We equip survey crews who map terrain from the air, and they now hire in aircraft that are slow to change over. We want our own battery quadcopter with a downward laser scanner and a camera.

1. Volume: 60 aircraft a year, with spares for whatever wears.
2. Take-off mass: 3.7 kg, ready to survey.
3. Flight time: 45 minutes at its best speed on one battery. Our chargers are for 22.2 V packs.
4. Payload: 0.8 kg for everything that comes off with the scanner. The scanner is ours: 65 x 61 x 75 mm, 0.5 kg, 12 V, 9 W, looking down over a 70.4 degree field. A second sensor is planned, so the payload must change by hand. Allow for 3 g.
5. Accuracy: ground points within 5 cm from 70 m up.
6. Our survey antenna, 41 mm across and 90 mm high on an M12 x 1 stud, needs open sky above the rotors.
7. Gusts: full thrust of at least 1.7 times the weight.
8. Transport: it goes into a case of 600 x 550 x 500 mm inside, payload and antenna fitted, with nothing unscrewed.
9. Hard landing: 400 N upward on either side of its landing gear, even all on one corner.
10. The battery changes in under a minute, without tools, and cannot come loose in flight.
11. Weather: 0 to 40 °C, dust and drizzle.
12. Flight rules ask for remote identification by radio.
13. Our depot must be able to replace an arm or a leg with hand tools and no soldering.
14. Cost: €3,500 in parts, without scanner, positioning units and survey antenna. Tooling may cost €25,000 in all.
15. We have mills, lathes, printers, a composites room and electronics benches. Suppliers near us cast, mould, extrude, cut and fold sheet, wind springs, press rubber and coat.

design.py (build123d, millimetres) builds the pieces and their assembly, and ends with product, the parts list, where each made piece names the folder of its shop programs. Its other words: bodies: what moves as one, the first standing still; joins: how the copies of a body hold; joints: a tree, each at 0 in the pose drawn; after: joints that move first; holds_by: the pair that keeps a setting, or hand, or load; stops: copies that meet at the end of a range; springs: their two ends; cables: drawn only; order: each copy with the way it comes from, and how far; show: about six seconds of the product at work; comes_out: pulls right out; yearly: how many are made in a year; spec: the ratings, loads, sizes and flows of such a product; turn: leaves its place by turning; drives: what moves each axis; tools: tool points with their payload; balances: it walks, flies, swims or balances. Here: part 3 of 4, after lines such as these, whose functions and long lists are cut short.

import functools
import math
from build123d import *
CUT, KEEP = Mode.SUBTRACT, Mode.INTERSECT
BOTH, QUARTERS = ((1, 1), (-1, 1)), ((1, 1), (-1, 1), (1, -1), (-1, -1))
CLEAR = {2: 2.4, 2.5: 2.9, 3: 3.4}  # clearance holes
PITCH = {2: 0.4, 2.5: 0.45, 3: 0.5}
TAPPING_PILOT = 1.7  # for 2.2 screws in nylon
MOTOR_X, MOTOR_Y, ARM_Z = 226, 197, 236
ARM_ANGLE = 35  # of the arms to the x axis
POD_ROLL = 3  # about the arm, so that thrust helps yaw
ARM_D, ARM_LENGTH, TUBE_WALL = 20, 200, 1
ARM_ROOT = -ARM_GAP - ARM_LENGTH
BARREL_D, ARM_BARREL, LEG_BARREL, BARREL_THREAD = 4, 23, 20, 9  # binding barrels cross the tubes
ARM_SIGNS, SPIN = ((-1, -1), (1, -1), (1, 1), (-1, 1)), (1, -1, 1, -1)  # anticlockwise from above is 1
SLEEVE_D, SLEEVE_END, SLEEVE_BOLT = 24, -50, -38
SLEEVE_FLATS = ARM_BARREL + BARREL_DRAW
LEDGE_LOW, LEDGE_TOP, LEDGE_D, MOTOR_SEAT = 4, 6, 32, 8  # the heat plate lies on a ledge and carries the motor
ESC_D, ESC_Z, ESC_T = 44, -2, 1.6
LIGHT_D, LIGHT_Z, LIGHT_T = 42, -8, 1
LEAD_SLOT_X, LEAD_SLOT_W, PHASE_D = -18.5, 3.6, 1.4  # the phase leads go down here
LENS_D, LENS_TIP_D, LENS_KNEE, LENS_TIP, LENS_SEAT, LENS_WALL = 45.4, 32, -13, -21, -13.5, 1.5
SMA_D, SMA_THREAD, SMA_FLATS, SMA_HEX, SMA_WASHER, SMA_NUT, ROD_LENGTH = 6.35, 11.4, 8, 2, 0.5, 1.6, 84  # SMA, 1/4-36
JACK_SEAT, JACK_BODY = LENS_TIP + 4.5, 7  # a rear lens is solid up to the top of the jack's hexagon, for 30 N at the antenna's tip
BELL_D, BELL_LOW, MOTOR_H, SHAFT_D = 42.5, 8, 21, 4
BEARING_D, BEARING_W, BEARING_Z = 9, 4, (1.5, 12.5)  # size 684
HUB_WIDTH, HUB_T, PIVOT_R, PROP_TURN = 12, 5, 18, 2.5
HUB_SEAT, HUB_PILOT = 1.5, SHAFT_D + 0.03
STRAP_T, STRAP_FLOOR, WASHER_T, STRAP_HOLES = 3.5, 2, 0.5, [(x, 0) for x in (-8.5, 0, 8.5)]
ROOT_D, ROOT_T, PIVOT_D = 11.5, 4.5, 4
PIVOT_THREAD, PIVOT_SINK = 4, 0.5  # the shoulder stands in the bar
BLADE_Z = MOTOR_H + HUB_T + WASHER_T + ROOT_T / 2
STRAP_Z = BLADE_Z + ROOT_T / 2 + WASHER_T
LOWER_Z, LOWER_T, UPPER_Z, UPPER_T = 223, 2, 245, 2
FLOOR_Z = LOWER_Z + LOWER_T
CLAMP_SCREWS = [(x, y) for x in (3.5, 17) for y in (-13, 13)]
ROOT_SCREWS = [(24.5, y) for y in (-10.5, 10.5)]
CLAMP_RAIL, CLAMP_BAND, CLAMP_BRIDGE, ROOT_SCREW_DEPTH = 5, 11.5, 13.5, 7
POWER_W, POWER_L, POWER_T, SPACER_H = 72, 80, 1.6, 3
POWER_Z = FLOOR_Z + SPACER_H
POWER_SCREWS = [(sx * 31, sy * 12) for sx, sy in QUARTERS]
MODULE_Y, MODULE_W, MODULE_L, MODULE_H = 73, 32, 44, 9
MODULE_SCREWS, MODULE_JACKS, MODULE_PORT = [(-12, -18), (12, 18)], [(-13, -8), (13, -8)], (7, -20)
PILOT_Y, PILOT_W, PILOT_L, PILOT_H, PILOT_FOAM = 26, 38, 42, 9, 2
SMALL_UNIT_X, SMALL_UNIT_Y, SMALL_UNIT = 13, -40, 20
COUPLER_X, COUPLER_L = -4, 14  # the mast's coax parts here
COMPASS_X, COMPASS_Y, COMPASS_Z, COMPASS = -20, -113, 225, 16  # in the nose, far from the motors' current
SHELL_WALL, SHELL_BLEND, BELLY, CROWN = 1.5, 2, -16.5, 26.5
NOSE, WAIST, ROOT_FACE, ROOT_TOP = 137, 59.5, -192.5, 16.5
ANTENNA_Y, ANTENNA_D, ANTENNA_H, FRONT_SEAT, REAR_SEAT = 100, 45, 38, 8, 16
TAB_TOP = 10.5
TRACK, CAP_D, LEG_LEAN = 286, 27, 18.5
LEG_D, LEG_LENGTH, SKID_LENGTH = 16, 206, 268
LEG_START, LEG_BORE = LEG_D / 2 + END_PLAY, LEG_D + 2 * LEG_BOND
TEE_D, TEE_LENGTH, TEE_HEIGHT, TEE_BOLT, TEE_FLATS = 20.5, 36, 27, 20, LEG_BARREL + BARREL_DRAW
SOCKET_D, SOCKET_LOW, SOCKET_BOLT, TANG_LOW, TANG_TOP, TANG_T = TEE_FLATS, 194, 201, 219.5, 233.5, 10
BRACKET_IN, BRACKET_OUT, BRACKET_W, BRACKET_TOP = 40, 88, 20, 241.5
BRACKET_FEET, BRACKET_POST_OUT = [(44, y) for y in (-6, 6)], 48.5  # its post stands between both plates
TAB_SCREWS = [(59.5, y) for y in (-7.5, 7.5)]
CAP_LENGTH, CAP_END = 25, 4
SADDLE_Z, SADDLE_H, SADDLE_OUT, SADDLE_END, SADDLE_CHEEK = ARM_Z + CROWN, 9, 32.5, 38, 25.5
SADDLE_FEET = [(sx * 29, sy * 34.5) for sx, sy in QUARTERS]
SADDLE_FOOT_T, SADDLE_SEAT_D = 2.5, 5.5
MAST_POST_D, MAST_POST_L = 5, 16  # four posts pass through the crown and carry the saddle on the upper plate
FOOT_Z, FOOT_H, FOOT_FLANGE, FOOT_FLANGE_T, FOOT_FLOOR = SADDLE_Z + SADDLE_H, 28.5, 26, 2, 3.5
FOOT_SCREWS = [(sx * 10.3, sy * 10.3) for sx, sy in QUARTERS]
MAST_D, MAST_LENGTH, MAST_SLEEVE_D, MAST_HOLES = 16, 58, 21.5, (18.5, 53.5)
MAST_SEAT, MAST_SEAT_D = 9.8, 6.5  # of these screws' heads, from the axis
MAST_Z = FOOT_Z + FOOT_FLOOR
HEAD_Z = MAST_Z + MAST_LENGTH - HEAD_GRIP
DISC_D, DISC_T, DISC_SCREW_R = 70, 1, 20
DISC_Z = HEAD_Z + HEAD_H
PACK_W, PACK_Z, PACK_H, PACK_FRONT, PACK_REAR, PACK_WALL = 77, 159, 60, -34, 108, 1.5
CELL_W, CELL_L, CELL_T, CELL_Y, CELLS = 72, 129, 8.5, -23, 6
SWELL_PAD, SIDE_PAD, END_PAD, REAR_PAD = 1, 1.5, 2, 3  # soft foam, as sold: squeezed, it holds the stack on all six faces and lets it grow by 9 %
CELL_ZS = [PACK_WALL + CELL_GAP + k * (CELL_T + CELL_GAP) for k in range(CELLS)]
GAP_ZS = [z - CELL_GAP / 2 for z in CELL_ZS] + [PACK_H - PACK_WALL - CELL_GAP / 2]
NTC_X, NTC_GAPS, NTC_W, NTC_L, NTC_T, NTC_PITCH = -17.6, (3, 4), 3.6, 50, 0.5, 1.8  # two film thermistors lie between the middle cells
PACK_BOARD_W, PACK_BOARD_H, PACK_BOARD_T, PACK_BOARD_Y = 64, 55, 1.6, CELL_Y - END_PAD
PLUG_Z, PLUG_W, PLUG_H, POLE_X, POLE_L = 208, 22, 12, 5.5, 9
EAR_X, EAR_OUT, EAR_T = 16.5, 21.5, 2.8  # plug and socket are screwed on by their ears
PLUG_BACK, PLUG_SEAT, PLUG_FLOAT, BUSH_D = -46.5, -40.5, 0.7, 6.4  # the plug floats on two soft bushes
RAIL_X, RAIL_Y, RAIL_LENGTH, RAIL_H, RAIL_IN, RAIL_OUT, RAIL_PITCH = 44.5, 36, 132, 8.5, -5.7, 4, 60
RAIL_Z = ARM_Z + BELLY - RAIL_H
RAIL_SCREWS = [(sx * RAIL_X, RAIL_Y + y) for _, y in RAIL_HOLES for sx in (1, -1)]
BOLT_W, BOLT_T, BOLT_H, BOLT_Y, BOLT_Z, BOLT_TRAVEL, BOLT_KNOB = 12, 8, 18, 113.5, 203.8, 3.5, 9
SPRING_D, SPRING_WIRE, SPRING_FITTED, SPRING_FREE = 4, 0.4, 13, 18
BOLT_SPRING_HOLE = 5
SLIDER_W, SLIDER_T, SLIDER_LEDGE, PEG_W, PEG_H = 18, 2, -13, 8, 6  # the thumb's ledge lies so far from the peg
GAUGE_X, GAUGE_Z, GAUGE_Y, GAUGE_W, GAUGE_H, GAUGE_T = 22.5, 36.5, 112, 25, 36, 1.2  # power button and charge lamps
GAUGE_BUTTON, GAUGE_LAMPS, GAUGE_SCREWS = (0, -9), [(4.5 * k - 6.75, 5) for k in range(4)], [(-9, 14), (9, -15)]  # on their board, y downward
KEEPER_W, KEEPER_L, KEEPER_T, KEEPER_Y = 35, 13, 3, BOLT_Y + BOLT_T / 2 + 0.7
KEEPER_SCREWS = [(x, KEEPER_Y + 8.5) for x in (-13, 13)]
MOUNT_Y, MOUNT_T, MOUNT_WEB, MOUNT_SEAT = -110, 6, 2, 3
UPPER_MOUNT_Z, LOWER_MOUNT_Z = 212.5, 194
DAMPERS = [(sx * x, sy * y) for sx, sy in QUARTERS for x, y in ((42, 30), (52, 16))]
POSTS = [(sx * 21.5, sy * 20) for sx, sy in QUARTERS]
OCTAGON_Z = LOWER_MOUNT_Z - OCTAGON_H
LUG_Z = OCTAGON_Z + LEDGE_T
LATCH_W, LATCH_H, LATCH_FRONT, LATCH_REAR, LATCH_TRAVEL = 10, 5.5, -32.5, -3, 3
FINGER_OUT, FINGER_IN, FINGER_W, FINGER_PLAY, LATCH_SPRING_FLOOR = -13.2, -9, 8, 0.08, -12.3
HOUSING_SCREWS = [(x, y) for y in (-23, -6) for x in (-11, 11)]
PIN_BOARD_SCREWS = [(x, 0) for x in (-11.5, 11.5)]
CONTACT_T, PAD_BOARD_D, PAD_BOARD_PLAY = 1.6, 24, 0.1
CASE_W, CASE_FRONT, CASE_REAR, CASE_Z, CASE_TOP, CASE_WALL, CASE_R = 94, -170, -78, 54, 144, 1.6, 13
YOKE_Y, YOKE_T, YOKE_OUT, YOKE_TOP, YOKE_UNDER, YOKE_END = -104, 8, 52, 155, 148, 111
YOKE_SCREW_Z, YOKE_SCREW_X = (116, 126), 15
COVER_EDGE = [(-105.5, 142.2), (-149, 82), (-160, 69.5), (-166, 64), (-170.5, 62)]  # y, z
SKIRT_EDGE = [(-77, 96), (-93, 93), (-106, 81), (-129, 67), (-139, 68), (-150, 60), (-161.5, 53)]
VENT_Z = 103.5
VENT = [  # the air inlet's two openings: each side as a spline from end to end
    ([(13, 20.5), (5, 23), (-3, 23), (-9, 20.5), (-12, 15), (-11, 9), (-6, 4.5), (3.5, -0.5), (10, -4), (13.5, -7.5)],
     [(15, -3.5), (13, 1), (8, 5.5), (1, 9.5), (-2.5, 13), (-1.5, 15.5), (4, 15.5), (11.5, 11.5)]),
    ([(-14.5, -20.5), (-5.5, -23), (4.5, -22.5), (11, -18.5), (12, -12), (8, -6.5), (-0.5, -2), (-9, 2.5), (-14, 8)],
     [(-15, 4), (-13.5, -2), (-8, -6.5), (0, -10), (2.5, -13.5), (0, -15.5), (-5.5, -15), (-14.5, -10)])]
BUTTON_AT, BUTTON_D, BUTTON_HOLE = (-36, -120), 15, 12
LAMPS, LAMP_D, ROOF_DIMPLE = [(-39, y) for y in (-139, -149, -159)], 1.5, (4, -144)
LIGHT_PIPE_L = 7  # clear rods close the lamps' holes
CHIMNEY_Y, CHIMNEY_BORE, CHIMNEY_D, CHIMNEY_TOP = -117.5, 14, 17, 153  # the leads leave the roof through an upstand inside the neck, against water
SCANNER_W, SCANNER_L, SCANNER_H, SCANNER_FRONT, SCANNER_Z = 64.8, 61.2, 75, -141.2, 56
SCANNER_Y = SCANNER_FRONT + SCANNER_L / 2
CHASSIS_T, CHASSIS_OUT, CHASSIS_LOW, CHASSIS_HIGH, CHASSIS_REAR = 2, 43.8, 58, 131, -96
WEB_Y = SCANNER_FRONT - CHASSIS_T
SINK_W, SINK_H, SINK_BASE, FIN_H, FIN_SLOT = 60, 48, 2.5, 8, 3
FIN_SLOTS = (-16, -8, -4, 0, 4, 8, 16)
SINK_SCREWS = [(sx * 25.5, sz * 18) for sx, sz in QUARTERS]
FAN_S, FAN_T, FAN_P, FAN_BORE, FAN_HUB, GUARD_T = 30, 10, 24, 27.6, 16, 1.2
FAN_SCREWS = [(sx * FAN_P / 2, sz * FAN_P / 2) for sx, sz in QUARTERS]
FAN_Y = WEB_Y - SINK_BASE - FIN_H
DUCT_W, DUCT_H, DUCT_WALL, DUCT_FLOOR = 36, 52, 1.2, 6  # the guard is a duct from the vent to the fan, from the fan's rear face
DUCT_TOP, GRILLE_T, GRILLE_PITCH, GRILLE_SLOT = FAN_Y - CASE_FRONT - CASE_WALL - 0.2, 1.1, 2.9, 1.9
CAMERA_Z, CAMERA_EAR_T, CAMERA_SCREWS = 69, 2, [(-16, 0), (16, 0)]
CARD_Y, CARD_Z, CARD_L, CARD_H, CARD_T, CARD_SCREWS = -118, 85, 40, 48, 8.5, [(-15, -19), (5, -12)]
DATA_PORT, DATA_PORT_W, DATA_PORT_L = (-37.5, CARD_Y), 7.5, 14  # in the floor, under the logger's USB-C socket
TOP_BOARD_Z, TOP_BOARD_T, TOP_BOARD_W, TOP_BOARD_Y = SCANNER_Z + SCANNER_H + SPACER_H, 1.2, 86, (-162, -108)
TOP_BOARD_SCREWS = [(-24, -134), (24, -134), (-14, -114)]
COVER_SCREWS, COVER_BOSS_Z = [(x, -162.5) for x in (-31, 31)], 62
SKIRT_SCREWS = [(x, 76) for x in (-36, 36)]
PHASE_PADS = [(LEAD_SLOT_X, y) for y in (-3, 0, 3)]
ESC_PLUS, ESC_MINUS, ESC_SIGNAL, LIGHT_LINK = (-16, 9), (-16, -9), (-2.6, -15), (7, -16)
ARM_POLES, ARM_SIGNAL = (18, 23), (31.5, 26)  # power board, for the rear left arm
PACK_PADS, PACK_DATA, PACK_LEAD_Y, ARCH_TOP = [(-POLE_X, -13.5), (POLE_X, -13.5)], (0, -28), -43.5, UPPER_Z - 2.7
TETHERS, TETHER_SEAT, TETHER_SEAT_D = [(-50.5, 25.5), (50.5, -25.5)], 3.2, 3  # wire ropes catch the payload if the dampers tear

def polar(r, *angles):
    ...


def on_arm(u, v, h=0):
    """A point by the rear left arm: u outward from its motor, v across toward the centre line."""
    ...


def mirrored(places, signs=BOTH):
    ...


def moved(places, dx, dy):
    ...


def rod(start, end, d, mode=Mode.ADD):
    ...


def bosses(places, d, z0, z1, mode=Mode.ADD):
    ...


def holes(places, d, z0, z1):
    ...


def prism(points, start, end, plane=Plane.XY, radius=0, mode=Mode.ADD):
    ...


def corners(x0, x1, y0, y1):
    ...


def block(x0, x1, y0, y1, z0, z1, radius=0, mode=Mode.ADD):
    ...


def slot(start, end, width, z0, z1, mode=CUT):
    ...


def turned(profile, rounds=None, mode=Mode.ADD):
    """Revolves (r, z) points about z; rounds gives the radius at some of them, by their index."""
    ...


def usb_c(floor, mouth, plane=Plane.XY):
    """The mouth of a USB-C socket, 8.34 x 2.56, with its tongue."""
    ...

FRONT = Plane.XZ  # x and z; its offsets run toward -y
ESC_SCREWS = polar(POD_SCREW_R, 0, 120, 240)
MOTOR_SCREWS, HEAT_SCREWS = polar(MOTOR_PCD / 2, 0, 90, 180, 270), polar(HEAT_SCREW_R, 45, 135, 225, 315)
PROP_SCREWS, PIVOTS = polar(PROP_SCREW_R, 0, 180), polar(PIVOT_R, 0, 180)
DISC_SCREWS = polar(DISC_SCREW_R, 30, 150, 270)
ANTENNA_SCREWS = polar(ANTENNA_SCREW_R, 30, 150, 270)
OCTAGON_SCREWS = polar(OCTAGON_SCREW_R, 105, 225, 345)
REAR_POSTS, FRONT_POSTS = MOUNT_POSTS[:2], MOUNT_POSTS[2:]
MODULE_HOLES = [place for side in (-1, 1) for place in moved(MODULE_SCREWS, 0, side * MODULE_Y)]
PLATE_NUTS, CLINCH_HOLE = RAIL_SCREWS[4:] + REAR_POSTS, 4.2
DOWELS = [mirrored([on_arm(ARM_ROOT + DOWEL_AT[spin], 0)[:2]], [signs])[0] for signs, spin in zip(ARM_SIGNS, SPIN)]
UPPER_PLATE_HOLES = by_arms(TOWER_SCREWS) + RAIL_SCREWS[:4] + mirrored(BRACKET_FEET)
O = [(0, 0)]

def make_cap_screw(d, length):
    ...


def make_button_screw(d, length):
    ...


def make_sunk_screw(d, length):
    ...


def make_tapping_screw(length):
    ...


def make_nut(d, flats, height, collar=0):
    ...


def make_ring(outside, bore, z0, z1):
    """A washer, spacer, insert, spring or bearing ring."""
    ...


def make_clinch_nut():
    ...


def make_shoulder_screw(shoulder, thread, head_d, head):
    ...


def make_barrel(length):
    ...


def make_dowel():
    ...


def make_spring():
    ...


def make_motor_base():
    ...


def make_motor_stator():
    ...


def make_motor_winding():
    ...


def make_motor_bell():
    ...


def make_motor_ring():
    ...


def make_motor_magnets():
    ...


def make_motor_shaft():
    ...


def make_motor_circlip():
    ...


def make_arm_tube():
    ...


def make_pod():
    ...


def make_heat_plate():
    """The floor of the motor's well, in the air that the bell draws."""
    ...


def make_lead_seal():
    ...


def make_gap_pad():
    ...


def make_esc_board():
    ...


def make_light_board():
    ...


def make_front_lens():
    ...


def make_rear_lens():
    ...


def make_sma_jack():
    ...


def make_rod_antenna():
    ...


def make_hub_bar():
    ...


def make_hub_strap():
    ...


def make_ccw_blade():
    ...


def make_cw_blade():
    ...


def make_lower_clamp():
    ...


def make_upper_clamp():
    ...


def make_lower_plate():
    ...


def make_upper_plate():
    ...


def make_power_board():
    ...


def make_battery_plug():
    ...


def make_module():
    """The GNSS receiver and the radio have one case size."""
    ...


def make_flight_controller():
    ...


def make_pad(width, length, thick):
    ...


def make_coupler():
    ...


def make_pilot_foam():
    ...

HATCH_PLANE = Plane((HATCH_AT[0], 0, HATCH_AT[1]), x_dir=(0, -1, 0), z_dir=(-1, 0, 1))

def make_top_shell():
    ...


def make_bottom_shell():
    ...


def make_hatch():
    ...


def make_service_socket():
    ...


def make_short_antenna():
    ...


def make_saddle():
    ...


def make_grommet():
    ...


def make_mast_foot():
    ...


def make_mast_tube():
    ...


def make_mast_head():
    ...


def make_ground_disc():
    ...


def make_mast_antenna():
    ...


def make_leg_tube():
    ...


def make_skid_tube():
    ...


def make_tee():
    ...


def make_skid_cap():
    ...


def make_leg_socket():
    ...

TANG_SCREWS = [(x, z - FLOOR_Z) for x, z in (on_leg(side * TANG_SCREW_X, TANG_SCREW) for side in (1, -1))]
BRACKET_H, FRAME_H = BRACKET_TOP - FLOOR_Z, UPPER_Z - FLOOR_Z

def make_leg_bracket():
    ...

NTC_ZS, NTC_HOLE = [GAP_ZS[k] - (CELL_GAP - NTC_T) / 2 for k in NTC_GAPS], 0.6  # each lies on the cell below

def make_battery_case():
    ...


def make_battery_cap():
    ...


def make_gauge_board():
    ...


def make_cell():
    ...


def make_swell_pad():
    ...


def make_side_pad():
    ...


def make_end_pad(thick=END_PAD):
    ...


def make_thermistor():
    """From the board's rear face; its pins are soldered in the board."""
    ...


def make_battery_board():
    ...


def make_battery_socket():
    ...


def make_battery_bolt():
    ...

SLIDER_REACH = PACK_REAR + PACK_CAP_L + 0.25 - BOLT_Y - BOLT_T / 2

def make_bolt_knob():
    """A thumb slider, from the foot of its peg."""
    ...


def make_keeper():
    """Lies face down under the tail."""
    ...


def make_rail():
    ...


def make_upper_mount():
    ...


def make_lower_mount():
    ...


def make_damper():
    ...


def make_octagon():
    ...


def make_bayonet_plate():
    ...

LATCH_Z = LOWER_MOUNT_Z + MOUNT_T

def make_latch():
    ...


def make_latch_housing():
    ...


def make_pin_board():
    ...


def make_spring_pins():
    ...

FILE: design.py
@functools.cache
def case_body(wall=0):
    half, rear = CASE_W / 2 - wall, CASE_REAR - wall
    with BuildPart() as body:
        with BuildSketch(Plane.XY.offset(CASE_Z + wall)) as plan:
            Polygon((half, CASE_FRONT + wall), (half, -93 - wall / 5), (half - 5.5, rear), (5.5 - half, rear), (-half, -93 - wall / 5), (-half, CASE_FRONT + wall), align=None)
            fillet(plan.vertices().group_by(Axis.Y)[0], CASE_R - wall)
            fillet(plan.vertices().group_by(Axis.Y)[-1], 2.5 - wall)
        extrude(amount=CASE_TOP - CASE_Z - 2 * wall)
        prism([(-102, CASE_TOP - wall), (-74, CASE_TOP - 7 - wall), (-74, CASE_TOP)], -CASE_W, CASE_W, Plane.YZ, mode=CUT)
        if not wall:
            fillet(body.faces().sort_by(Axis.Z)[-1].edges().filter_by(lambda e: e.center().Y < -103), 1)
    return body.part


def case_skin():
    add(case_body())
    add(case_body(CASE_WALL), mode=CUT)


def cover_side(gap):
    """What belongs to the front cover, seen from the side."""
    return [(y + gap, z - gap) for y, z in [(-74, CASE_TOP - 8.8), (-102, CASE_TOP - 1.8)] + COVER_EDGE] + [(-175, 62), (-175, 150), (-74, 150)]


def skirt_side(gap):
    return [(y, z + gap) for y, z in SKIRT_EDGE] + [(-161.5, 50), (-77, 50)]


def make_payload_cover():
    with BuildPart() as cover:
        case_skin()
        prism(cover_side(0), -CASE_W, CASE_W, Plane.YZ, mode=KEEP)
        for x, y in COVER_SCREWS:
            bosses([(x, y)], 6, COVER_BOSS_Z, COVER_BOSS_Z + 9)
            block(x - 1, x + 1, CASE_FRONT + 1, y, COVER_BOSS_Z + 2.5, COVER_BOSS_Z + 9)
        holes(COVER_SCREWS, TAPPING_PILOT, COVER_BOSS_Z, COVER_BOSS_Z + 9)
        for first, second in VENT:
            with BuildSketch(FRONT.offset(-CASE_FRONT - 3).shift_origin((0, CASE_FRONT + 3, VENT_Z))):
                with BuildLine():
                    Spline(*first)
                    Line(first[-1], second[0])
                    Spline(*second)
                    Line(second[-1], first[0])
                make_face()
            extrude(amount=4, dir=(0, -1, 0), mode=CUT)
        holes([BUTTON_AT], BUTTON_HOLE, CASE_TOP - 3, CASE_TOP)
        holes(LAMPS, LAMP_D + 0.1, CASE_TOP - 3, CASE_TOP)
        holes([ROOF_DIMPLE], LAMP_D, CASE_TOP - 0.5, CASE_TOP)
        bosses([(0, CHIMNEY_Y)], CHIMNEY_D, CASE_TOP - 1, CHIMNEY_TOP)
        holes([(0, CHIMNEY_Y)], CHIMNEY_BORE, CASE_TOP - 3, CHIMNEY_TOP)
    return cover.part


def make_payload_frame():
    half = CASE_W / 2
    with BuildPart() as louvres:
        for k in range(11):
            block(-CASE_W, CASE_W, -112 - 3.2 * k, -110.4 - 3.2 * k, CASE_Z, CASE_TOP)
        prism([(-110, 127), (-110, 82), (-129, 70.5), (-146, 72.5), (-144, 79)], -CASE_W, CASE_W, Plane.YZ, mode=KEEP)
    with BuildPart() as floor:
        add(case_body(CASE_WALL + 0.2).moved(Pos(0, 0, -CASE_WALL - 0.2)))
        split(bisect_by=Plane.XY.offset(CASE_Z + CASE_WALL), keep=Keep.BOTTOM)
        for x, z in SKIRT_SCREWS:  # posts for the skirt
            block(x - 3, x + 3, CASE_REAR - 9.5, CASE_REAR - CASE_WALL, CASE_Z + CASE_WALL, 101, 1.2)
    with BuildPart() as frame:
        case_skin()
        for side in (1, -1):  # pads between yoke and chassis
            block(side * CHASSIS_OUT, side * (half - 1), YOKE_Y - 4.5, YOKE_Y + 4.5, YOKE_END, CHASSIS_HIGH)
        for outline in (cover_side(0.15), skirt_side(0.2)):
            prism(outline, -CASE_W, CASE_W, Plane.YZ, mode=CUT)
        add(louvres.part, mode=CUT)
        add(floor.part)
        bosses(COVER_SCREWS, 7.5, CASE_Z + 1, COVER_BOSS_Z)
        holes(COVER_SCREWS, 2.5, CASE_Z, COVER_BOSS_Z)
        holes(COVER_SCREWS, 4.8, CASE_Z, COVER_BOSS_Z - 3)
        block(-29, 29, SCANNER_Y - 27, SCANNER_Y + 27, CASE_Z, CASE_Z + 2, 8, CUT)  # the scanner's view
        holes([(0, WEB_Y - 10)], 17, CASE_Z, CASE_Z + 2)  # the camera's view
        prism(moved(corners(-DATA_PORT_W / 2, DATA_PORT_W / 2, -DATA_PORT_L / 2, DATA_PORT_L / 2), *DATA_PORT), CASE_Z, CASE_Z + 2, radius=3, mode=CUT)
        for z in YOKE_SCREW_Z:
            rod((-half, YOKE_Y, z), (half, YOKE_Y, z), CLEAR[3], CUT)
        for x, z in SKIRT_SCREWS:
            rod((x, CASE_REAR, z), (x, CASE_REAR - 10, z), TAPPING_PILOT, CUT)
    return frame.part


def make_payload_skirt():
    with BuildPart() as skirt:
        add(case_body())
        add(case_body(CASE_WALL).moved(Pos(0, 0, -5)), mode=CUT)
        prism(skirt_side(0), -CASE_W, CASE_W, Plane.YZ, mode=KEEP)
        for side in (1, -1):  # seam
            block(side * (CASE_W / 2 - 0.6), side * CASE_W, -102.6, -101.4, CASE_Z, CASE_TOP, mode=CUT)
        for x, z in SKIRT_SCREWS:
            rod((x, CASE_REAR, z), (x, CASE_REAR - 3, z), 2.5, CUT)
    return skirt.part


def make_light_pipe():
    with BuildPart() as pipe:
        bosses(O, LAMP_D, -LIGHT_PIPE_L, 0)
    return pipe.part


def make_port_plug():
    with BuildPart() as plug:
        for more, z0, z1 in ((1.2, -1, 0), (0, 0, CASE_WALL + 0.1), (0.4, CASE_WALL + 0.1, CASE_WALL + 0.9)):  # flange, neck and bead
            block(-DATA_PORT_W / 2 - more, DATA_PORT_W / 2 + more, -DATA_PORT_L / 2 - more, DATA_PORT_L / 2 + more, z0, z1, 3 + more)
    return plug.part


def make_button():
    with BuildPart() as button:
        r, stem = BUTTON_D / 2, BUTTON_HOLE / 2 + 0.1
        bead = [(stem, -3), (stem + 0.5, -CASE_WALL - 0.5), (stem, -CASE_WALL - 0.1)]
        turned([(0, -3.3), (1.8, -3.3), (2, -0.3), (stem - 1.3, -0.3), (stem - 1.2, -3), *bead, (stem, 0), (r, 0), (r, 0.5), (r - 1, 1), (0, 1)])
    return button.part


CHASSIS_WEB_HOLES = moved(SINK_SCREWS, 0, VENT_Z) + moved(CAMERA_SCREWS, 0, CAMERA_Z)
CARD_TAPS = mirrored(CARD_SCREWS)
CARD_HOLES = moved(CARD_SCREWS, CARD_Y, CARD_Z)
CHASSIS_SIDE_HOLES = [(place, CLEAR[2.5]) for place in CARD_HOLES] + [((YOKE_Y, z), CLINCH_HOLE) for z in YOKE_SCREW_Z]
# The fins' air passes the web, over the cards, and through a window in each flange down their outer faces to the louvres
CHASSIS_WINDOW = [(-135, 72), (-122, 72), (-109.5, 84.5), (-109.5, 123), (-150, 123), (-150, 105), (-135, 105)]  # y and z; its upper part runs round the bend
WEB_WINDOWS = [(-11, 11, 63, 77), (-36.8, -29, CHASSIS_LOW - 4, 70), (-50, -30.5, 105, 123), (30.5, 50, 105, 123)]  # x and z; the second passes the camera's lead


def make_chassis():
    out, t = CHASSIS_OUT, CHASSIS_T
    with BuildPart() as chassis:
        block(-out, out, WEB_Y, 0, CHASSIS_LOW, CHASSIS_HIGH, 2 * t)
        block(t - out, out - t, SCANNER_FRONT, 0, CHASSIS_LOW, CHASSIS_HIGH, t, CUT)
        block(-out, out, CHASSIS_REAR, 0, CHASSIS_LOW, CHASSIS_HIGH, mode=CUT)
        for side in (1, -1):
            prism(CHASSIS_WINDOW, side * (out - 3 * t), side * out, Plane.YZ, 3, CUT)
        for window in WEB_WINDOWS:
            prism(corners(*window), -SCANNER_FRONT, -WEB_Y, FRONT, 3, CUT)
        for x, z in CHASSIS_WEB_HOLES:
            rod((x, WEB_Y, z), (x, SCANNER_FRONT, z), CLEAR[3], CUT)
        for (y, z), d in CHASSIS_SIDE_HOLES:
            rod((-out, y, z), (out, y, z), d, CUT)
    return chassis.part


def make_scanner():
    top = SCANNER_Z + SCANNER_H
    with BuildPart() as scanner:
        block(-SCANNER_W / 2, SCANNER_W / 2, SCANNER_FRONT, SCANNER_FRONT + SCANNER_L, SCANNER_Z + 1, top, 3)
        bosses([(0, SCANNER_Y)], 12, top, top + 1)
        bosses([(14, -100)], 12, top, top + 6)  # its plug
        for z in range(SCANNER_Z + 12, top - 8, 6):  # cooling ribs
            block(-24, 24, SCANNER_FRONT + SCANNER_L - 3, 0, z, z + 3, mode=CUT)
        for x, z in CHASSIS_WEB_HOLES:
            rod((x, SCANNER_FRONT, z), (x, SCANNER_FRONT + 7, z), 3, CUT)
        holes(TOP_BOARD_SCREWS, 3, top - 6, top)
    return scanner.part


def make_scanner_window():
    with BuildPart() as window:
        bosses([(0, SCANNER_Y)], 48, SCANNER_Z - 1, SCANNER_Z + 1)
    return window.part


def make_heat_sink():
    top = SINK_BASE + FIN_H
    with BuildPart() as sink:
        block(-SINK_W / 2, SINK_W / 2, -SINK_H / 2, SINK_H / 2, 0, SINK_BASE, 2)
        block(-18.6, 18.6, -SINK_H / 2, SINK_H / 2, 0, top)
        for x in FIN_SLOTS:
            block(x - FIN_SLOT / 2, x + FIN_SLOT / 2, -SINK_H, SINK_H, SINK_BASE, top, mode=CUT)
        holes(SINK_SCREWS, CLEAR[3], 0, top)
        holes(FAN_SCREWS, 3, 0, top)
    return sink.part


def make_fan_frame():
    with BuildPart() as frame:
        block(-FAN_S / 2, FAN_S / 2, -FAN_S / 2, FAN_S / 2, 0, FAN_T, 2.5)
        holes(O, FAN_BORE, 0, FAN_T)
        bosses(O, FAN_HUB, 0, 1.8)
        with Locations((0, 0, 0.9)), PolarLocations(11, 3, -90):
            Box(7, 3, 1.8)
        holes(FAN_SCREWS, 3.2, 0, FAN_T)
        bosses(O, 4, 1.8, 8)  # bearing post
    return frame.part


def make_fan_rotor():
    with BuildPart() as rotor:
        with Locations((0, 0, 5.8)), PolarLocations(10.2, 7):
            Box(5.4, 6.5, 0.7, rotation=(40, 0, 0))
        bosses(O, FAN_HUB, 2.2, FAN_T - 0.5)
        holes(O, 4.06, 2.2, 8.05)
    return rotor.part


def make_fan_guard():
    """A box that closes round the fan's frame; its grille lies against the cover, behind the vent."""
    x, y, fan, grille = DUCT_W / 2, DUCT_H / 2, FAN_S / 2 + 0.2, DUCT_TOP - GRILLE_T
    with BuildPart() as guard:
        block(-x, x, -y, y, DUCT_FLOOR, DUCT_TOP, 2)
        block(DUCT_WALL - x, x - DUCT_WALL, DUCT_WALL - y, y - DUCT_WALL, DUCT_FLOOR + DUCT_WALL, grille, 1, CUT)
        block(-fan, fan, -fan, fan, DUCT_FLOOR, FAN_T, 2.5, CUT)
        for k in range(-5, 6):
            slot((k * GRILLE_PITCH, 3 - y), (k * GRILLE_PITCH, y - 3), GRILLE_SLOT, grille, DUCT_TOP)
        for sx, sy in QUARTERS:  # tabs on the fan's corners
            block(sx * (FAN_P / 2 - 2.6), sx * (x - 0.5), sy * (FAN_P / 2 - 3.2), sy * (FAN_P / 2 + 3.2), FAN_T, FAN_T + GUARD_T, 0.5)
            block(sx * (FAN_P / 2 - 4.5), sx * (x - 0.5), sy * (FAN_P / 2 - 4.2), sy * (FAN_P / 2 + 4.2), grille, DUCT_TOP, 0.5)
        holes(FAN_SCREWS, CLEAR[3], FAN_T, grille)
        holes(FAN_SCREWS, 6.2, FAN_T + GUARD_T, DUCT_TOP)
    return guard.part


def make_camera():
    with BuildPart() as camera:
        block(-12, 12, -20, 0, -7, 7, 1)
        block(-20, 20, -CAMERA_EAR_T, 0, -4, 4)
        bosses([(0, -10)], 14, -13, -7)
        for x, z in CAMERA_SCREWS:
            rod((x, 0, z), (x, -CAMERA_EAR_T, z), CLEAR[3], CUT)
    return camera.part


def make_card():
    """The inertial unit and the logger have one case size."""
    with BuildPart() as card:
        block(-CARD_L / 2, CARD_L / 2, -CARD_H / 2, CARD_H / 2, 0, CARD_T, 2)
        holes(CARD_TAPS, 2.5, 0, 5.5)
    return card.part


def make_logger():
    with BuildPart() as logger:
        add(make_card())
        usb_c(-6.2, 0, Plane((0, -CARD_H / 2, CARD_T / 2), x_dir=(1, 0, 0), z_dir=(0, -1, 0)))
    return logger.part


def make_payload_board():
    half, (front, rear) = TOP_BOARD_W / 2, TOP_BOARD_Y
    with BuildPart() as board:
        prism([(half, rear), (-half, rear), (-half, front + 3), (3 - half, front), (half - 3, front), (half, front + 3)], 0, TOP_BOARD_T)
        holes(COVER_SCREWS, 8, 0, TOP_BOARD_T)  # the cover's bosses pass here
        holes(TOP_BOARD_SCREWS, 3.2, 0, TOP_BOARD_T)
    return board.part


# Places. Arms and rotors: 1 front right, 2 front left, 3 rear left, 4 rear right.

ARMS = [Location((sx * MOTOR_X, sy * MOTOR_Y, ARM_Z), (0, 0, math.degrees(math.atan2(sy * s, sx * c))))
        for sx, sy in ARM_SIGNS for c, s in polar(1, ARM_ANGLE)]
CLAMPS = [arm * Pos(ARM_ROOT, 0, 0) for arm in ARMS]
PODS = [arm * Rot(spin * POD_ROLL, 0, 0) for arm, spin in zip(ARMS, SPIN)]
MOTORS = [pod * Pos(0, 0, MOTOR_SEAT) for pod in PODS]
ROTORS = [motor * Rot(0, 0, 90 + spin * PROP_TURN) for motor, spin in zip(MOTORS, SPIN)]
HINGES = [rotor * Rot(0, 0, turn) * Pos(PIVOT_R, 0, 0) for rotor in ROTORS for turn in (0, 180)]
SIDES = [Rot(0, 0, 0), Rot(0, 0, 180)]  # left, right
LEGS = [side * Pos(TRACK / 2, 0, CAP_D / 2) * Rot(0, -LEG_LEAN, 0) for side in SIDES]
HERE, SHELL, PACK, MOUNT = Location(), Pos(0, 0, ARM_Z), Pos(0, 0, PACK_Z), Pos(0, MOUNT_Y, 0)
FLIP, FORWARD, REARWARD, OUTWARD, INWARD = Rot(180, 0, 0), Rot(90, 0, 0), Rot(-90, 0, 0), Rot(0, 90, 0), Rot(0, -90, 0)  # where a piece's z points
SEATS = [Pos(0, -ANTENNA_Y, ARM_Z + FRONT_SEAT), Pos(0, ANTENNA_Y, ARM_Z + REAR_SEAT)]
CARDS = [Plane((side * (CHASSIS_OUT - CHASSIS_T), CARD_Y, CARD_Z), x_dir=(0, -side, 0), z_dir=(-side, 0, 0)).location for side in (1, -1)]
FAN = Pos(0, FAN_Y, VENT_Z) * FORWARD
PACK_BOARD = Pos(0, PACK_BOARD_Y, PACK_Z + PACK_H / 2) * FORWARD
GAUGE = Pos(GAUGE_X, GAUGE_Y, PACK_Z + GAUGE_Z) * REARWARD
KNOB, HATCH = Pos(0, BOLT_Y + BOLT_T / 2, BOLT_Z + BOLT_KNOB), SHELL * HATCH_PLANE.location
PLUG_EARS = [Pos(x, PLUG_SEAT, PLUG_Z) * REARWARD for x in (-EAR_X, EAR_X)]
RECEIVER, RADIO = Pos(0, -MODULE_Y, FLOOR_Z) * SIDES[1], Pos(0, MODULE_Y, FLOOR_Z)
PIVOT_SHOULDER = STRAP_Z + STRAP_FLOOR - MOTOR_H - HUB_T + PIVOT_SINK


def at(bases, places, z, turn=HERE):
    return [base * Pos(x, y, z) * turn for base in (bases if isinstance(bases, list) else [bases]) for x, y in places]


def copies(piece, places):
    return [place * piece for place in places]


# The product's lists

ORANGE, BLACK, DARK, ANODISED = "#ee5a32 paint", "#1b1b1b plastic", "#3b3b3d plastic", "black anodised"
NYLON, ALLOY, SHEET = "PA12", "aluminium 6061-T6", "aluminium 5052-H32"
MOTOR, FAN_UNIT, SCANNER = "brushless outrunner motor 3508, 380 KV, 22.2 V 20 A", "axial fan with brushless motor, 30 x 30 x 10, 12 V 0.8 W", "laser scanner 905 nm, 70.4 degree field, Ethernet, 12 V 9 W"
UP, DOWN, AHEAD, ASTERN, LEFT, RIGHT = (0, 0, 1), (0, 0, -1), (0, -1, 0), (0, 1, 0), (1, 0, 0), (-1, 0, 0)
FOUR = range(1, 5)


def point(place, x=0, y=0, z=0):
    return [round(v, 3) for v in (place * Pos(x, y, z)).position]


def way(place, direction):
    return [round(v, 5) for v in (place * Pos(*direction)).position - place.position]


def some(name, first, last=None):
    return [f"{name}-{k}" for k in range(first, (last or first) + 1)]


def share(name, k, each=1):
    """The copies that belong to the k-th arm, leg or blade."""
    return some(name, (k - 1) * each + 1, k * each)


def made(folder, material, finish, **more):
    return {"folder": folder, "material": material, "finish": finish, **more}


def bought(name, finish="blackened steel", material=None, grams=None, threads=None):
    entry = {"bought": name, "finish": finish, "material": material, "grams": grams, "threads": threads}
    return {key: value for key, value in entry.items() if value}


def carbon_tube(d, length):
    grams = round(1.55e-3 * math.pi * (d - TUBE_WALL) * TUBE_WALL * length, 1)
    return bought(f"roll-wrapped carbon fibre tube {d} x {d - 2 * TUBE_WALL} x {length}, twill, cut and drilled to order", "#2c2c2c plastic", "carbon fibre", grams)


def binding_barrel(length, grams):
    return bought(f"binding barrel {BARREL_D} x {length}, M3", "blackened steel", "stainless steel 304", grams, threads(O, 3, -length, BARREL_THREAD - length))


def threads(places, d, z0, z1, male=False, pitch=None):
    return [{"male": male, "d": d, "pitch": pitch or PITCH[d], "from": [x, y, z0], "to": [x, y, z1]} for x, y in places]


def put(names, direction=UP, travel=30, place=HERE):
    return {"put": [names] if isinstance(names, str) else names, "from": way(place, direction), "travel": travel}


def group(name, first, *steps):
    return {"group": name, "steps": [{"put": [first] if isinstance(first, str) else first}, *steps]}


def stator_parts(k):
    return [f"Motor {part}-{k}" for part in ("base", "stator", "winding")] + share("Motor bearing outer ring", k, 2)


def rotor_parts(k):
    return [f"Motor {part}-{k}" for part in ("shaft", "circlip", "bell", "flux ring", "magnets")] + share("Motor bearing inner ring", k, 2)


BLADES = [f"{hand} blade-{k}" for pair in ((1, 2), (3, 4)) for hand in ("CCW", "CW") for k in pair]
BATTERY = [*(f"{name}-1" for name in ("Battery case", "Battery cap", "Battery board", "Battery socket", "Gauge board", "Latch spring", "End pad", "Rear pad")), "Button cap-2",
           *some("Cell", 1, CELLS), *some("Swell pad", 1, CELLS + 1), *some("Side pad", 1, 2), *some("Thermistor", 1, 2), *some("Pack screw", 1, 2), *some("Gauge screw", 1, 2)]
PAYLOAD = [*(f"{name}-1" for name in ("Bayonet plate", "Pad board", "Collar", "Neck", "Yoke", "Payload cover", "Payload frame", "Payload skirt", "Button cap", "Payload chassis",
                                      "Laser scanner", "Scanner window", "Heat sink", "Camera", "Fan frame", "Fan guard", "Inertial unit", "Logger", "Payload board", "Port plug")),
           *some("Collar screw", 1, 3), *some("Neck screw", 1, 2), *some("Yoke screw", 1, 4), *some("Clinch nut", 1, 4), *some("Cover screw", 1, 4), *some("Scanner screw", 1, 6),
           *some("Fan screw", 1, 4), *some("Card screw", 1, 4), *some("Payload board screw", 1, 3), *some("Board spacer", 5, 7), *some("Light pipe", 1, len(LAMPS))]


def arm_steps(k):
    pod = PODS[k - 1]
    above = [share("Pod insert", k, 4), share("Heat plate", k), share("Heat plate screw", k, 4), stator_parts(k) + rotor_parts(k)]
    below = [share("Gap pad", k), share("Speed controller board", k), share("Pod spacer", k, 3), share("Light board", k)]
    lens = [put(f"Front lens-{k}", DOWN, 30, pod)] if k < 3 else [
        group(f"lens {k}", f"Rear lens-{k - 2}", put(f"Antenna jack-{k - 2}", UP, 30, pod), *(put(f"{name}-{k - 2}", DOWN, 20, pod) for name in ("Jack washer", "Jack nut", "Rod antenna"))),
        put(f"@lens {k}", DOWN, 30, pod)]
    return group(f"arm {k}", f"Motor pod-{k}", *(put(names, UP, 30, pod) for names in above), put(share("Motor screw", k, 4), DOWN, 30, pod), {"put": share("Lead seal", k), "in_place": "poured"},
                 *(put(names, DOWN, 30, pod) for names in below), *lens, put(share("Lens screw", k, 3), DOWN, 30, pod),
                 put(f"Arm tube-{k}", RIGHT, 40, pod), put(f"Arm barrel-{k}", UP, 30, pod), put(f"Pod screw-{k}", DOWN, 15, pod))


def propeller_steps(k):
    above = [share("Hub bar", k), share("Hub screw", k, 2), share("Blade washer", k, 2), BLADES[2 * k - 2:2 * k], share("Wave washer", k, 2), share("Hub strap", k), share("Pivot screw", k, 2)]
    return [put(names, UP, 20, PODS[k - 1]) for names in above]


def leg_steps(k):
    """A leg is built aside with its bracket, where a driver reaches the tang's screws."""
    leg = LEGS[k - 1]
    barrels, screws = share("Leg barrel", k, 3), share("Leg screw", k, 3)
    return [group(f"leg {k}", f"T-joint-{k}", put(f"Skid tube-{k}", ASTERN, 170, leg), put(f"Skid cap-{2 * k - 1}", ASTERN, 30, leg), put(f"Skid cap-{2 * k}", AHEAD, 30, leg),
                  put(f"Leg tube-{k}", UP, 30, leg), put(barrels[:2], LEFT, 25, leg), put(screws[:2], RIGHT, 15, leg),
                  put(f"Leg socket-{k}", UP, 35, leg), put(barrels[2], ASTERN, 25, leg), put(screws[2], AHEAD, 15, leg),
                  put(f"Leg bracket-{k}", UP, 30, leg), put(share("Tang screw", k, 2), AHEAD, 22, SIDES[k - 1])),
            put(f"@leg {k}")]


def stack_layer(k):
    """A cell and what lies on it."""
    return [f"Cell-{k}", *(f"Thermistor-{n}" for n, gap in enumerate(NTC_GAPS, 1) if gap == k), f"Swell pad-{k + 1}"]


def lead(d, finish, *points, place=HERE, body="frame"):
    """A cable through points (x, y, z) or (body, x, y, z)."""
    spots = [Vector(point(place, *p[-3:])) for p in points]
    steps = [(b - a).normalized() for a, b in zip(spots, spots[1:])]
    ways = [(a + b).normalized() for a, b in zip(steps[:1] + steps, steps + steps[-1:])]
    return {"d": d, "finish": finish, "through": [[p[0] if len(p) > 3 else body, list(spot), [round(v, 4) for v in heading]] for p, spot, heading in zip(points, spots, ways)]}


RED, BLACK_LEAD, GREY, COAX = "red rubber", "black rubber", "grey rubber", "#8a6a4a rubber"
POWER_TOP, ESC_TOP, MODULE_TOP, PILOT_PORT_Z = POWER_Z + POWER_T, ESC_Z + ESC_T, FLOOR_Z + MODULE_H, UPPER_Z + UPPER_T + PILOT_FOAM + 4
JACK_X, JACK_Y, JACK_TOP, MODULE_PORT_Z = MODULE_JACKS[1][0], MODULE_Y + MODULE_JACKS[1][1], MODULE_TOP + 2.6, MODULE_TOP + 1.7
MODULE_END, COUPLER_Z, PLUG_TOP = MODULE_Y + MODULE_PORT[1], UPPER_Z + UPPER_T + 3, PLUG_Z + PLUG_H / 2
TOP_BOARD_TOP, CARD_TOP, PAD_BOARD_Z = TOP_BOARD_Z + TOP_BOARD_T, CARD_Z + CARD_H / 2, LUG_Z - CONTACT_T


def arm_cables(k):
    pod, (sx, sy) = PODS[k - 1], ARM_SIGNS[k - 1]

    def hub(x, y, z):
        return sx * x, sy * y, z

    def root(v, h):
        """Through the clamp; v as in on_arm."""
        return [hub(*on_arm(ARM_ROOT + u, v, ARM_Z + h)) for u in (-10, 10)]

    def past(y, z):
        """Beside the barrel."""
        return [point(pod, SLEEVE_BOLT + x, y, z) for x in (-25, 4)]

    cables = [lead(PHASE_D, BLACK_LEAD, (-14.5, y, 15), (x + 0.6, y, 11.5), (x, y, MOTOR_SEAT), (x, y, LEDGE_LOW), (x, y, ESC_TOP), place=pod) for x, y in PHASE_PADS]
    for x, v in zip(ARM_POLES, (2.5, -2.5)):
        side = -1 if sx * sy * v > 0 else 1  # half a twist along the tube
        px, py = ESC_PLUS if side > 0 else ESC_MINUS
        cables.append(lead(2.4, RED if side > 0 else BLACK_LEAD, hub(x, POWER_L / 2, POWER_TOP + 2.6), hub(x + 0.8, 50, POWER_TOP + 4), *root(v, 1.5), point(pod, -130, 0, 2.2 + 2.2 * side), *past(5.8 * side, -1.6),
                           point(pod, -24, 0.68 * py, ESC_Z - 1.3), point(pod, px, py, ESC_Z - 1.2)))
    x, y = ARM_SIGNAL
    cables.append(lead(1.8, GREY, hub(x, y, POWER_TOP), hub(x, y + 1, 236.5), hub(x, y + 7, 240.5), hub(x - 1, y + 15.5, 237), hub(28.5, 52, 231), *root(-2 * sx * sy, -3.5), *past(-3.6, -4.8),
                       point(pod, -23, -2.5, ESC_Z - 2.8), point(pod, -17, -1.7, ESC_Z - 3.8), point(pod, -9.5, -1.3, ESC_Z - 3.3),
                       point(pod, -4.3, -4, ESC_Z - 2.3), *(point(pod, ESC_SIGNAL[0], ESC_SIGNAL[1] + y, ESC_Z - 1.6) for y in (6, 3))))
    cables.append(lead(1.4, GREY, (*LIGHT_LINK, ESC_Z), (*LIGHT_LINK, LIGHT_Z + LIGHT_T), place=pod))
    if sy > 0:
        cables.append(lead(1.1, COAX, hub(JACK_X, JACK_Y, JACK_TOP), hub(19, 63.5, 235.5), hub(25.5, 61.5, 234.5), *root(2 * sx * sy, -3.5), *past(3.6, -4.8),
                           point(pod, -23, 4.5, -5.3), point(pod, -13, 5, -5.6), point(pod, -5, 2, -4.4), point(pod, -1.1, 0.45, -6), point(pod, 0, 0, JACK_SEAT + JACK_BODY)))
    return cables


def down_the_nose(side, end):
    """Over the receiver, through the belly, and across the dampers in a loop that lets the coupling hang 45 mm lower."""
    x, y = end
    way = [(6, 34, 238), (6, 16, 237), (3.5, 4, 231.5), (2.5, 0, 221.5), (5.5, -6.5, 213), (13.5, -11.5, 210.5), (22, -9, 209), (26, 2, 207), (18.5, 11, 207), (10, 10.5, 204.5)]
    return [point(MOUNT, *place) for place in [(side * u, v, z) for u, v, z in way] + [(x + side * 1.5, y + 1.2, 199), (x, y, LOWER_MOUNT_Z)]]


def from_the_plug(d, finish, x, y):
    """An arch to the power board, which leaves the plug free to float."""
    r = (y - PACK_LEAD_Y) / 2
    arch = [(x, PACK_LEAD_Y + r - c, ARCH_TOP - r + s) for c, s in polar(r, *range(0, 160, 15))]
    return lead(d, finish, (x, PACK_LEAD_Y, PLUG_TOP), *arch, (x, y, POWER_TOP))


def in_payload(d, finish, *points):
    return lead(d, finish, *points, body="payload")


if __name__ == "__main__":
    leg_bolts = [leg * place for leg in LEGS for place in (HERE, Pos(0, 0, TEE_BOLT), Pos(0, 0, SOCKET_BOLT) * Rot(0, 0, 90))]
    yoke_bolts = [Pos(0, YOKE_Y, z) * turn for turn in (OUTWARD, INWARD) for z in YOKE_SCREW_Z]
    assembly = Compound(children=[
        Pos(0, 0, LOWER_Z) * make_lower_plate(),  # Lower plate-1
        Pos(0, 0, UPPER_Z) * make_upper_plate(),  # Upper plate-1
        *copies(make_dowel(), at(HERE, DOWELS, LOWER_Z)),  # Arm dowel
        *copies(make_lower_clamp(), CLAMPS),  # Lower clamp
        *copies(make_upper_clamp(), CLAMPS),  # Upper clamp

        *copies(make_button_screw(3, 10), at(CLAMPS, CLAMP_SCREWS, CLAMP_RAIL)),  # Clamp screw
        *copies(make_button_screw(3, 6), at(CLAMPS, CLAMP_SCREWS, LOWER_Z - ARM_Z, FLIP)),  # Clamp foot screw
        *copies(make_button_screw(3, 8), at(HERE, UPPER_PLATE_HOLES, UPPER_Z + UPPER_T)),  # Plate screw
        *copies(make_ring(6, 3, 0, FRAME_H), at(HERE, RAIL_SCREWS[:4], FLOOR_Z)),  # Standoff
        Pos(0, 0, POWER_Z) * make_power_board(),  # Power board-1
        Pos(0, 0, PLUG_Z) * make_battery_plug(),  # Battery plug-1
        *copies(make_ring(4, 3, -4, 0), PLUG_EARS),  # Plug insert
        *copies(make_ring(BUSH_D, PIVOT_D, 0, EAR_T), PLUG_EARS),  # Plug bush
        *copies(make_shoulder_screw(3, 4, 9, 2), PLUG_EARS),  # Plug screw
        *copies(make_ring(6, 3.2, 0, SPACER_H), at(HERE, POWER_SCREWS, FLOOR_Z) + at(HERE, TOP_BOARD_SCREWS, TOP_BOARD_Z - SPACER_H)),  # Board spacer
        *copies(make_button_screw(3, 12), at(HERE, POWER_SCREWS, LOWER_Z, FLIP)),  # Power board screw
        *copies(make_nut(3, 5.5, 2.4, 4), at(HERE, POWER_SCREWS, POWER_TOP)),  # Power board nut
        RECEIVER * make_module(),  # GNSS receiver-1
        RADIO * make_module(),  # Radio-1
        *copies(make_button_screw(2.5, 6), at(HERE, MODULE_HOLES, LOWER_Z, FLIP)),  # Module screw
        Pos(0, PILOT_Y, UPPER_Z + UPPER_T) * make_pilot_foam(),  # Damping pad-1
        Pos(0, PILOT_Y, UPPER_Z + UPPER_T + PILOT_FOAM) * make_flight_controller(),  # Flight controller-1
        Pos(COMPASS_X, COMPASS_Y, COMPASS_Z) * make_pad(COMPASS, COMPASS, 6),  # Compass-1
        Pos(SMALL_UNIT_X, SMALL_UNIT_Y, UPPER_Z + UPPER_T) * make_pad(SMALL_UNIT, SMALL_UNIT, 6),  # Remote ID module-1
        Pos(COUPLER_X, SMALL_UNIT_Y, UPPER_Z + UPPER_T) * make_coupler(),  # Coax coupler-1
        SHELL * make_top_shell(),  # Top shell-1
        SHELL * make_bottom_shell(),  # Bottom shell-1
        HATCH * make_hatch(),  # Hatch-1
        HATCH * Pos(0, 0, -0.2) * make_service_socket(),  # Service socket-1
        *copies(make_sunk_screw(2.5, 8), at(CLAMPS, ROOT_SCREWS, ROOT_TOP)),  # Shell screw
        *copies(make_sunk_screw(2.5, 10), at(SIDES, TAB_SCREWS, ARM_Z + TAB_TOP)),  # Tab screw
        *copies(make_short_antenna(), SEATS),  # Short antenna
        *copies(make_button_screw(2.5, 6), at(SEATS, ANTENNA_SCREWS, -SHELL_WALL, FLIP)),  # Antenna screw
        Pos(0, 0, SADDLE_Z) * make_saddle(),  # Mast saddle-1
        Pos(0, 0, SADDLE_Z) * make_grommet(),  # Mast grommet-1
        *copies(make_ring(MAST_POST_D, 2.5, 0, MAST_POST_L), at(HERE, SADDLE_FEET, UPPER_Z + UPPER_T)),  # Mast post
        *copies(make_button_screw(2.5, 6), at(HERE, SADDLE_FEET, UPPER_Z, FLIP)),  # Post screw
        *copies(make_cap_screw(2.5, 6), at(HERE, SADDLE_FEET, SADDLE_Z + SADDLE_FOOT_T)),  # Saddle screw
        Pos(0, 0, FOOT_Z) * make_mast_foot(),  # Mast foot-1
        *copies(make_cap_screw(2, 8), at(HERE, FOOT_SCREWS, FOOT_Z + FOOT_FLANGE_T)),  # Foot screw
        Pos(0, 0, MAST_Z) * make_mast_tube(),  # Mast tube-1
        Pos(0, 0, HEAD_Z) * make_mast_head(),  # Mast head-1
        *copies(make_button_screw(3, 5), [Pos(0, -MAST_SEAT, MAST_Z + z) * FORWARD for z in MAST_HOLES]),  # Mast screw
        Pos(0, 0, DISC_Z) * make_ground_disc(),  # Ground disc-1
        *copies(make_cap_screw(2.5, 4), at(HERE, DISC_SCREWS, DISC_Z + DISC_T)),  # Disc screw
        Pos(0, 0, DISC_Z + DISC_T) * make_mast_antenna(),  # Mast antenna-1
        *copies(make_arm_tube(), at(PODS, [(ARM_ROOT, 0)], 0, OUTWARD)),  # Arm tube
        *copies(make_pod(), PODS),  # Motor pod
        *copies(make_barrel(ARM_BARREL), at(PODS, [(SLEEVE_BOLT, 0)], SLEEVE_FLATS / 2)),  # Arm barrel
        *copies(make_button_screw(3, 8), at(PODS, [(SLEEVE_BOLT, 0)], -SLEEVE_FLATS / 2, FLIP)),  # Pod screw
        *copies(make_ring(3.5, 2.5, -4, 0), at(PODS, HEAT_SCREWS, LEDGE_TOP)),  # Pod insert
        *copies(make_heat_plate(), PODS),  # Heat plate
        *copies(make_button_screw(2.5, 6), at(PODS, HEAT_SCREWS, MOTOR_SEAT)),  # Heat plate screw
        *copies(make_lead_seal(), PODS),  # Lead seal
        *copies(make_button_screw(3, 6), at(PODS, MOTOR_SCREWS, LEDGE_TOP, FLIP)),  # Motor screw
        *copies(make_gap_pad(), PODS),  # Gap pad
        *copies(make_esc_board(), at(PODS, O, ESC_Z)),  # Speed controller board
        *copies(make_ring(5, 2.7, 0, ESC_Z - LIGHT_Z - LIGHT_T), at(PODS, ESC_SCREWS, LIGHT_Z + LIGHT_T)),  # Pod spacer
        *copies(make_light_board(), at(PODS, O, LIGHT_Z)),  # Light board
        *copies(make_front_lens(), PODS[:2]),  # Front lens
        *copies(make_rear_lens(), PODS[2:]),  # Rear lens
        *copies(make_tapping_screw(19), at(PODS, ESC_SCREWS, LENS_SEAT, FLIP)),  # Lens screw
        *copies(make_sma_jack(), at(PODS[2:], O, JACK_SEAT)),  # Antenna jack
        *copies(make_ring(10, 6.5, -SMA_WASHER, 0), at(PODS[2:], O, LENS_TIP)),  # Jack washer
        *copies(make_nut(SMA_D, SMA_FLATS, SMA_NUT), at(PODS[2:], O, LENS_TIP - SMA_WASHER - SMA_NUT)),  # Jack nut
        *copies(make_rod_antenna(), at(PODS[2:], O, LENS_TIP - SMA_WASHER - SMA_NUT)),  # Rod antenna
        *copies(make_motor_base(), MOTORS),  # Motor base
        *copies(make_motor_stator(), MOTORS),  # Motor stator
        *copies(make_motor_winding(), MOTORS),  # Motor winding
        *copies(make_ring(BEARING_D, 5.7, 0, BEARING_W), [motor * Pos(0, 0, z) for motor in MOTORS for z in BEARING_Z]),  # Motor bearing outer ring
        *copies(make_ring(5.6, SHAFT_D, 0, BEARING_W), [motor * Pos(0, 0, z) for motor in MOTORS for z in BEARING_Z]),  # Motor bearing inner ring
        *copies(make_motor_shaft(), ROTORS),  # Motor shaft
        *copies(make_motor_circlip(), ROTORS),  # Motor circlip
        *copies(make_motor_bell(), ROTORS),  # Motor bell
        *copies(make_motor_ring(), ROTORS),  # Motor flux ring
        *copies(make_motor_magnets(), ROTORS),  # Motor magnets
        *copies(make_hub_bar(), at(ROTORS, O, MOTOR_H)),  # Hub bar
        *copies(make_cap_screw(3, 5), at(ROTORS, PROP_SCREWS, MOTOR_H + HUB_SEAT)),  # Hub screw
        *copies(make_hub_strap(), at(ROTORS, O, STRAP_Z)),  # Hub strap
        *copies(make_ring(9, 4.3, 0, WASHER_T), at(HINGES, O, MOTOR_H + HUB_T)),  # Blade washer
        *copies(make_ring(9, 4.3, 0, WASHER_T), at(HINGES, O, STRAP_Z - WASHER_T)),  # Wave washer
        *copies(make_shoulder_screw(PIVOT_SHOULDER, PIVOT_THREAD, 6, 3), at(HINGES, O, MOTOR_H + HUB_T - PIVOT_SINK)),  # Pivot screw
        *copies(make_ccw_blade(), at(HINGES[0:2] + HINGES[4:6], O, BLADE_Z)),  # CCW blade
        *copies(make_cw_blade(), at(HINGES[2:4] + HINGES[6:8], O, BLADE_Z)),  # CW blade
        *copies(make_leg_bracket(), at(SIDES, O, FLOOR_Z)),  # Leg bracket
        *copies(make_button_screw(3, 8), at(SIDES, BRACKET_FEET, LOWER_Z, FLIP)),  # Bracket screw
        *copies(make_leg_socket(), at(LEGS, O, SOCKET_LOW)),  # Leg socket
        *copies(make_button_screw(3, 20), [side * Pos(x, -BRACKET_W / 2, FLOOR_Z + z) * FORWARD for side in SIDES for x, z in TANG_SCREWS]),  # Tang screw
        *copies(make_leg_tube(), at(LEGS, O, LEG_START)),  # Leg tube
        *copies(make_tee(), LEGS),  # T-joint
        *copies(make_skid_tube(), at(LEGS, [(0, SKID_LENGTH / 2)], 0, FORWARD)),  # Skid tube
        *copies(make_skid_cap(), [leg * Pos(0, end * (SKID_LENGTH / 2 + CAP_END), 0) * turn for leg in LEGS for end, turn in ((1, FORWARD), (-1, REARWARD))]),  # Skid cap
        *copies(make_barrel(LEG_BARREL), at([bolt * OUTWARD for bolt in leg_bolts], O, TEE_FLATS / 2)),  # Leg barrel
        *copies(make_button_screw(3, 8), at([bolt * INWARD for bolt in leg_bolts], O, TEE_FLATS / 2)),  # Leg screw
        *copies(make_rail(), [Pos(side * RAIL_X, RAIL_Y, RAIL_Z) * turn for side, turn in zip((1, -1), SIDES)]),  # Battery rail
        *copies(make_button_screw(3, 20), at(HERE, RAIL_SCREWS, RAIL_Z, FLIP)),  # Rail screw
        *copies(make_clinch_nut(), at(HERE, PLATE_NUTS, FLOOR_Z)),  # Plate nut
        Pos(0, 0, ARM_Z + BELLY + KEEPER_T) * Rot(0, 180, 0) * make_keeper(),  # Battery keeper-1
        *copies(make_ring(3.5, 2.5, -4, 0), at(SHELL, KEEPER_SCREWS, BELLY + KEEPER_T, FLIP)),  # Keeper insert
        *copies(make_sunk_screw(2.5, 8), at(SHELL, KEEPER_SCREWS, BELLY, FLIP)),  # Keeper screw
        PACK * make_battery_case(),  # Battery case-1
        PACK * make_battery_cap(),  # Battery cap-1
        *copies(make_cell(), [PACK * Pos(0, CELL_Y, z) for z in CELL_ZS]),  # Cell
        *copies(make_swell_pad(), [PACK * Pos(0, CELL_Y + CELL_L / 2, z - SWELL_PAD / 2) for z in GAP_ZS]),  # Swell pad
        *copies(make_side_pad(), [PACK * Pos(side * CELL_W / 2, CELL_Y + CELL_L / 2, PACK_H / 2) * turn for side, turn in ((1, OUTWARD), (-1, INWARD))]),  # Side pad
        PACK * Pos(0, CELL_Y, PACK_H / 2) * FORWARD * make_end_pad(),  # End pad-1
        PACK * Pos(0, CELL_Y + CELL_L, PACK_H / 2) * REARWARD * make_end_pad(REAR_PAD),  # Rear pad-1
        *copies(make_thermistor(), [PACK * Pos(NTC_X, PACK_BOARD_Y, z) for z in NTC_ZS]),  # Thermistor
        PACK_BOARD * make_battery_board(),  # Battery board-1
        Pos(0, 0, PLUG_Z) * make_battery_socket(),  # Battery socket-1
        *copies(make_sunk_screw(2.5, 5), [Pos(x, PACK_FRONT, PLUG_Z) * FORWARD for x in (-EAR_X, EAR_X)]),  # Pack screw
        GAUGE * make_gauge_board(),  # Gauge board-1
        *copies(make_tapping_screw(6.5), at(GAUGE, GAUGE_SCREWS, 0, FLIP)),  # Gauge screw
        Pos(0, BOLT_Y, BOLT_Z) * make_battery_bolt(),  # Battery bolt-1
        KNOB * make_bolt_knob(),  # Bolt knob-1
        KNOB * Pos(0, SLIDER_REACH + SLIDER_T, 0) * REARWARD * make_sunk_screw(3, 12),  # Knob screw-1
        Pos(0, BOLT_Y, BOLT_Z + BOLT_SPRING_HOLE - SPRING_FITTED) * make_spring(),  # Latch spring-1
        MOUNT * Pos(0, 0, UPPER_MOUNT_Z) * make_upper_mount(),  # Upper damper bracket-1
        MOUNT * Pos(0, 0, LOWER_MOUNT_Z) * make_lower_mount(),  # Lower damper bracket-1
        *copies(make_damper(), at(MOUNT, DAMPERS, LATCH_Z)),  # Damper
        *copies(make_ring(2.8, 1, 0, 3), at(MOUNT, TETHERS, UPPER_MOUNT_Z + MOUNT_T - TETHER_SEAT) + at(MOUNT, TETHERS, LOWER_MOUNT_Z + TETHER_SEAT, FLIP)),  # Tether stop
        *copies(make_cap_screw(3, 12), at(MOUNT, POSTS, UPPER_MOUNT_Z + MOUNT_SEAT, FLIP)),  # Mount screw
        *copies(make_ring(4, 3, -4, 0), at(HERE, FRONT_POSTS, ARM_Z - 9)),  # Nose insert
        MOUNT * Pos(0, 0, OCTAGON_Z) * make_octagon(),  # Coupling socket-1
        *copies(make_button_screw(3, 8), at(MOUNT, OCTAGON_SCREWS, LOWER_MOUNT_Z + MOUNT_WEB)),  # Socket screw
        MOUNT * Pos(0, 0, LATCH_Z) * make_latch(),  # Payload latch-1
        MOUNT * Pos(0, 0, LATCH_Z) * make_latch_housing(),  # Latch housing-1
        MOUNT * Pos(0, LATCH_SPRING_FLOOR, LATCH_Z + LATCH_H / 2) * REARWARD * make_spring(),  # Latch spring-2
        *copies(make_cap_screw(2.5, 8), at(MOUNT, HOUSING_SCREWS, LATCH_Z + 2.5)),  # Housing screw
        MOUNT * Pos(0, 0, LOWER_MOUNT_Z - CONTACT_T) * make_pin_board(),  # Pin board-1
        MOUNT * Pos(0, 0, LUG_Z) * make_spring_pins(),  # Spring pins-1
        *copies(make_cap_screw(2, 6), at(MOUNT, PIN_BOARD_SCREWS, LOWER_MOUNT_Z - CONTACT_T, FLIP)),  # Pin board screw
        MOUNT * Pos(0, 0, LUG_Z) * make_bayonet_plate(),  # Bayonet plate-1
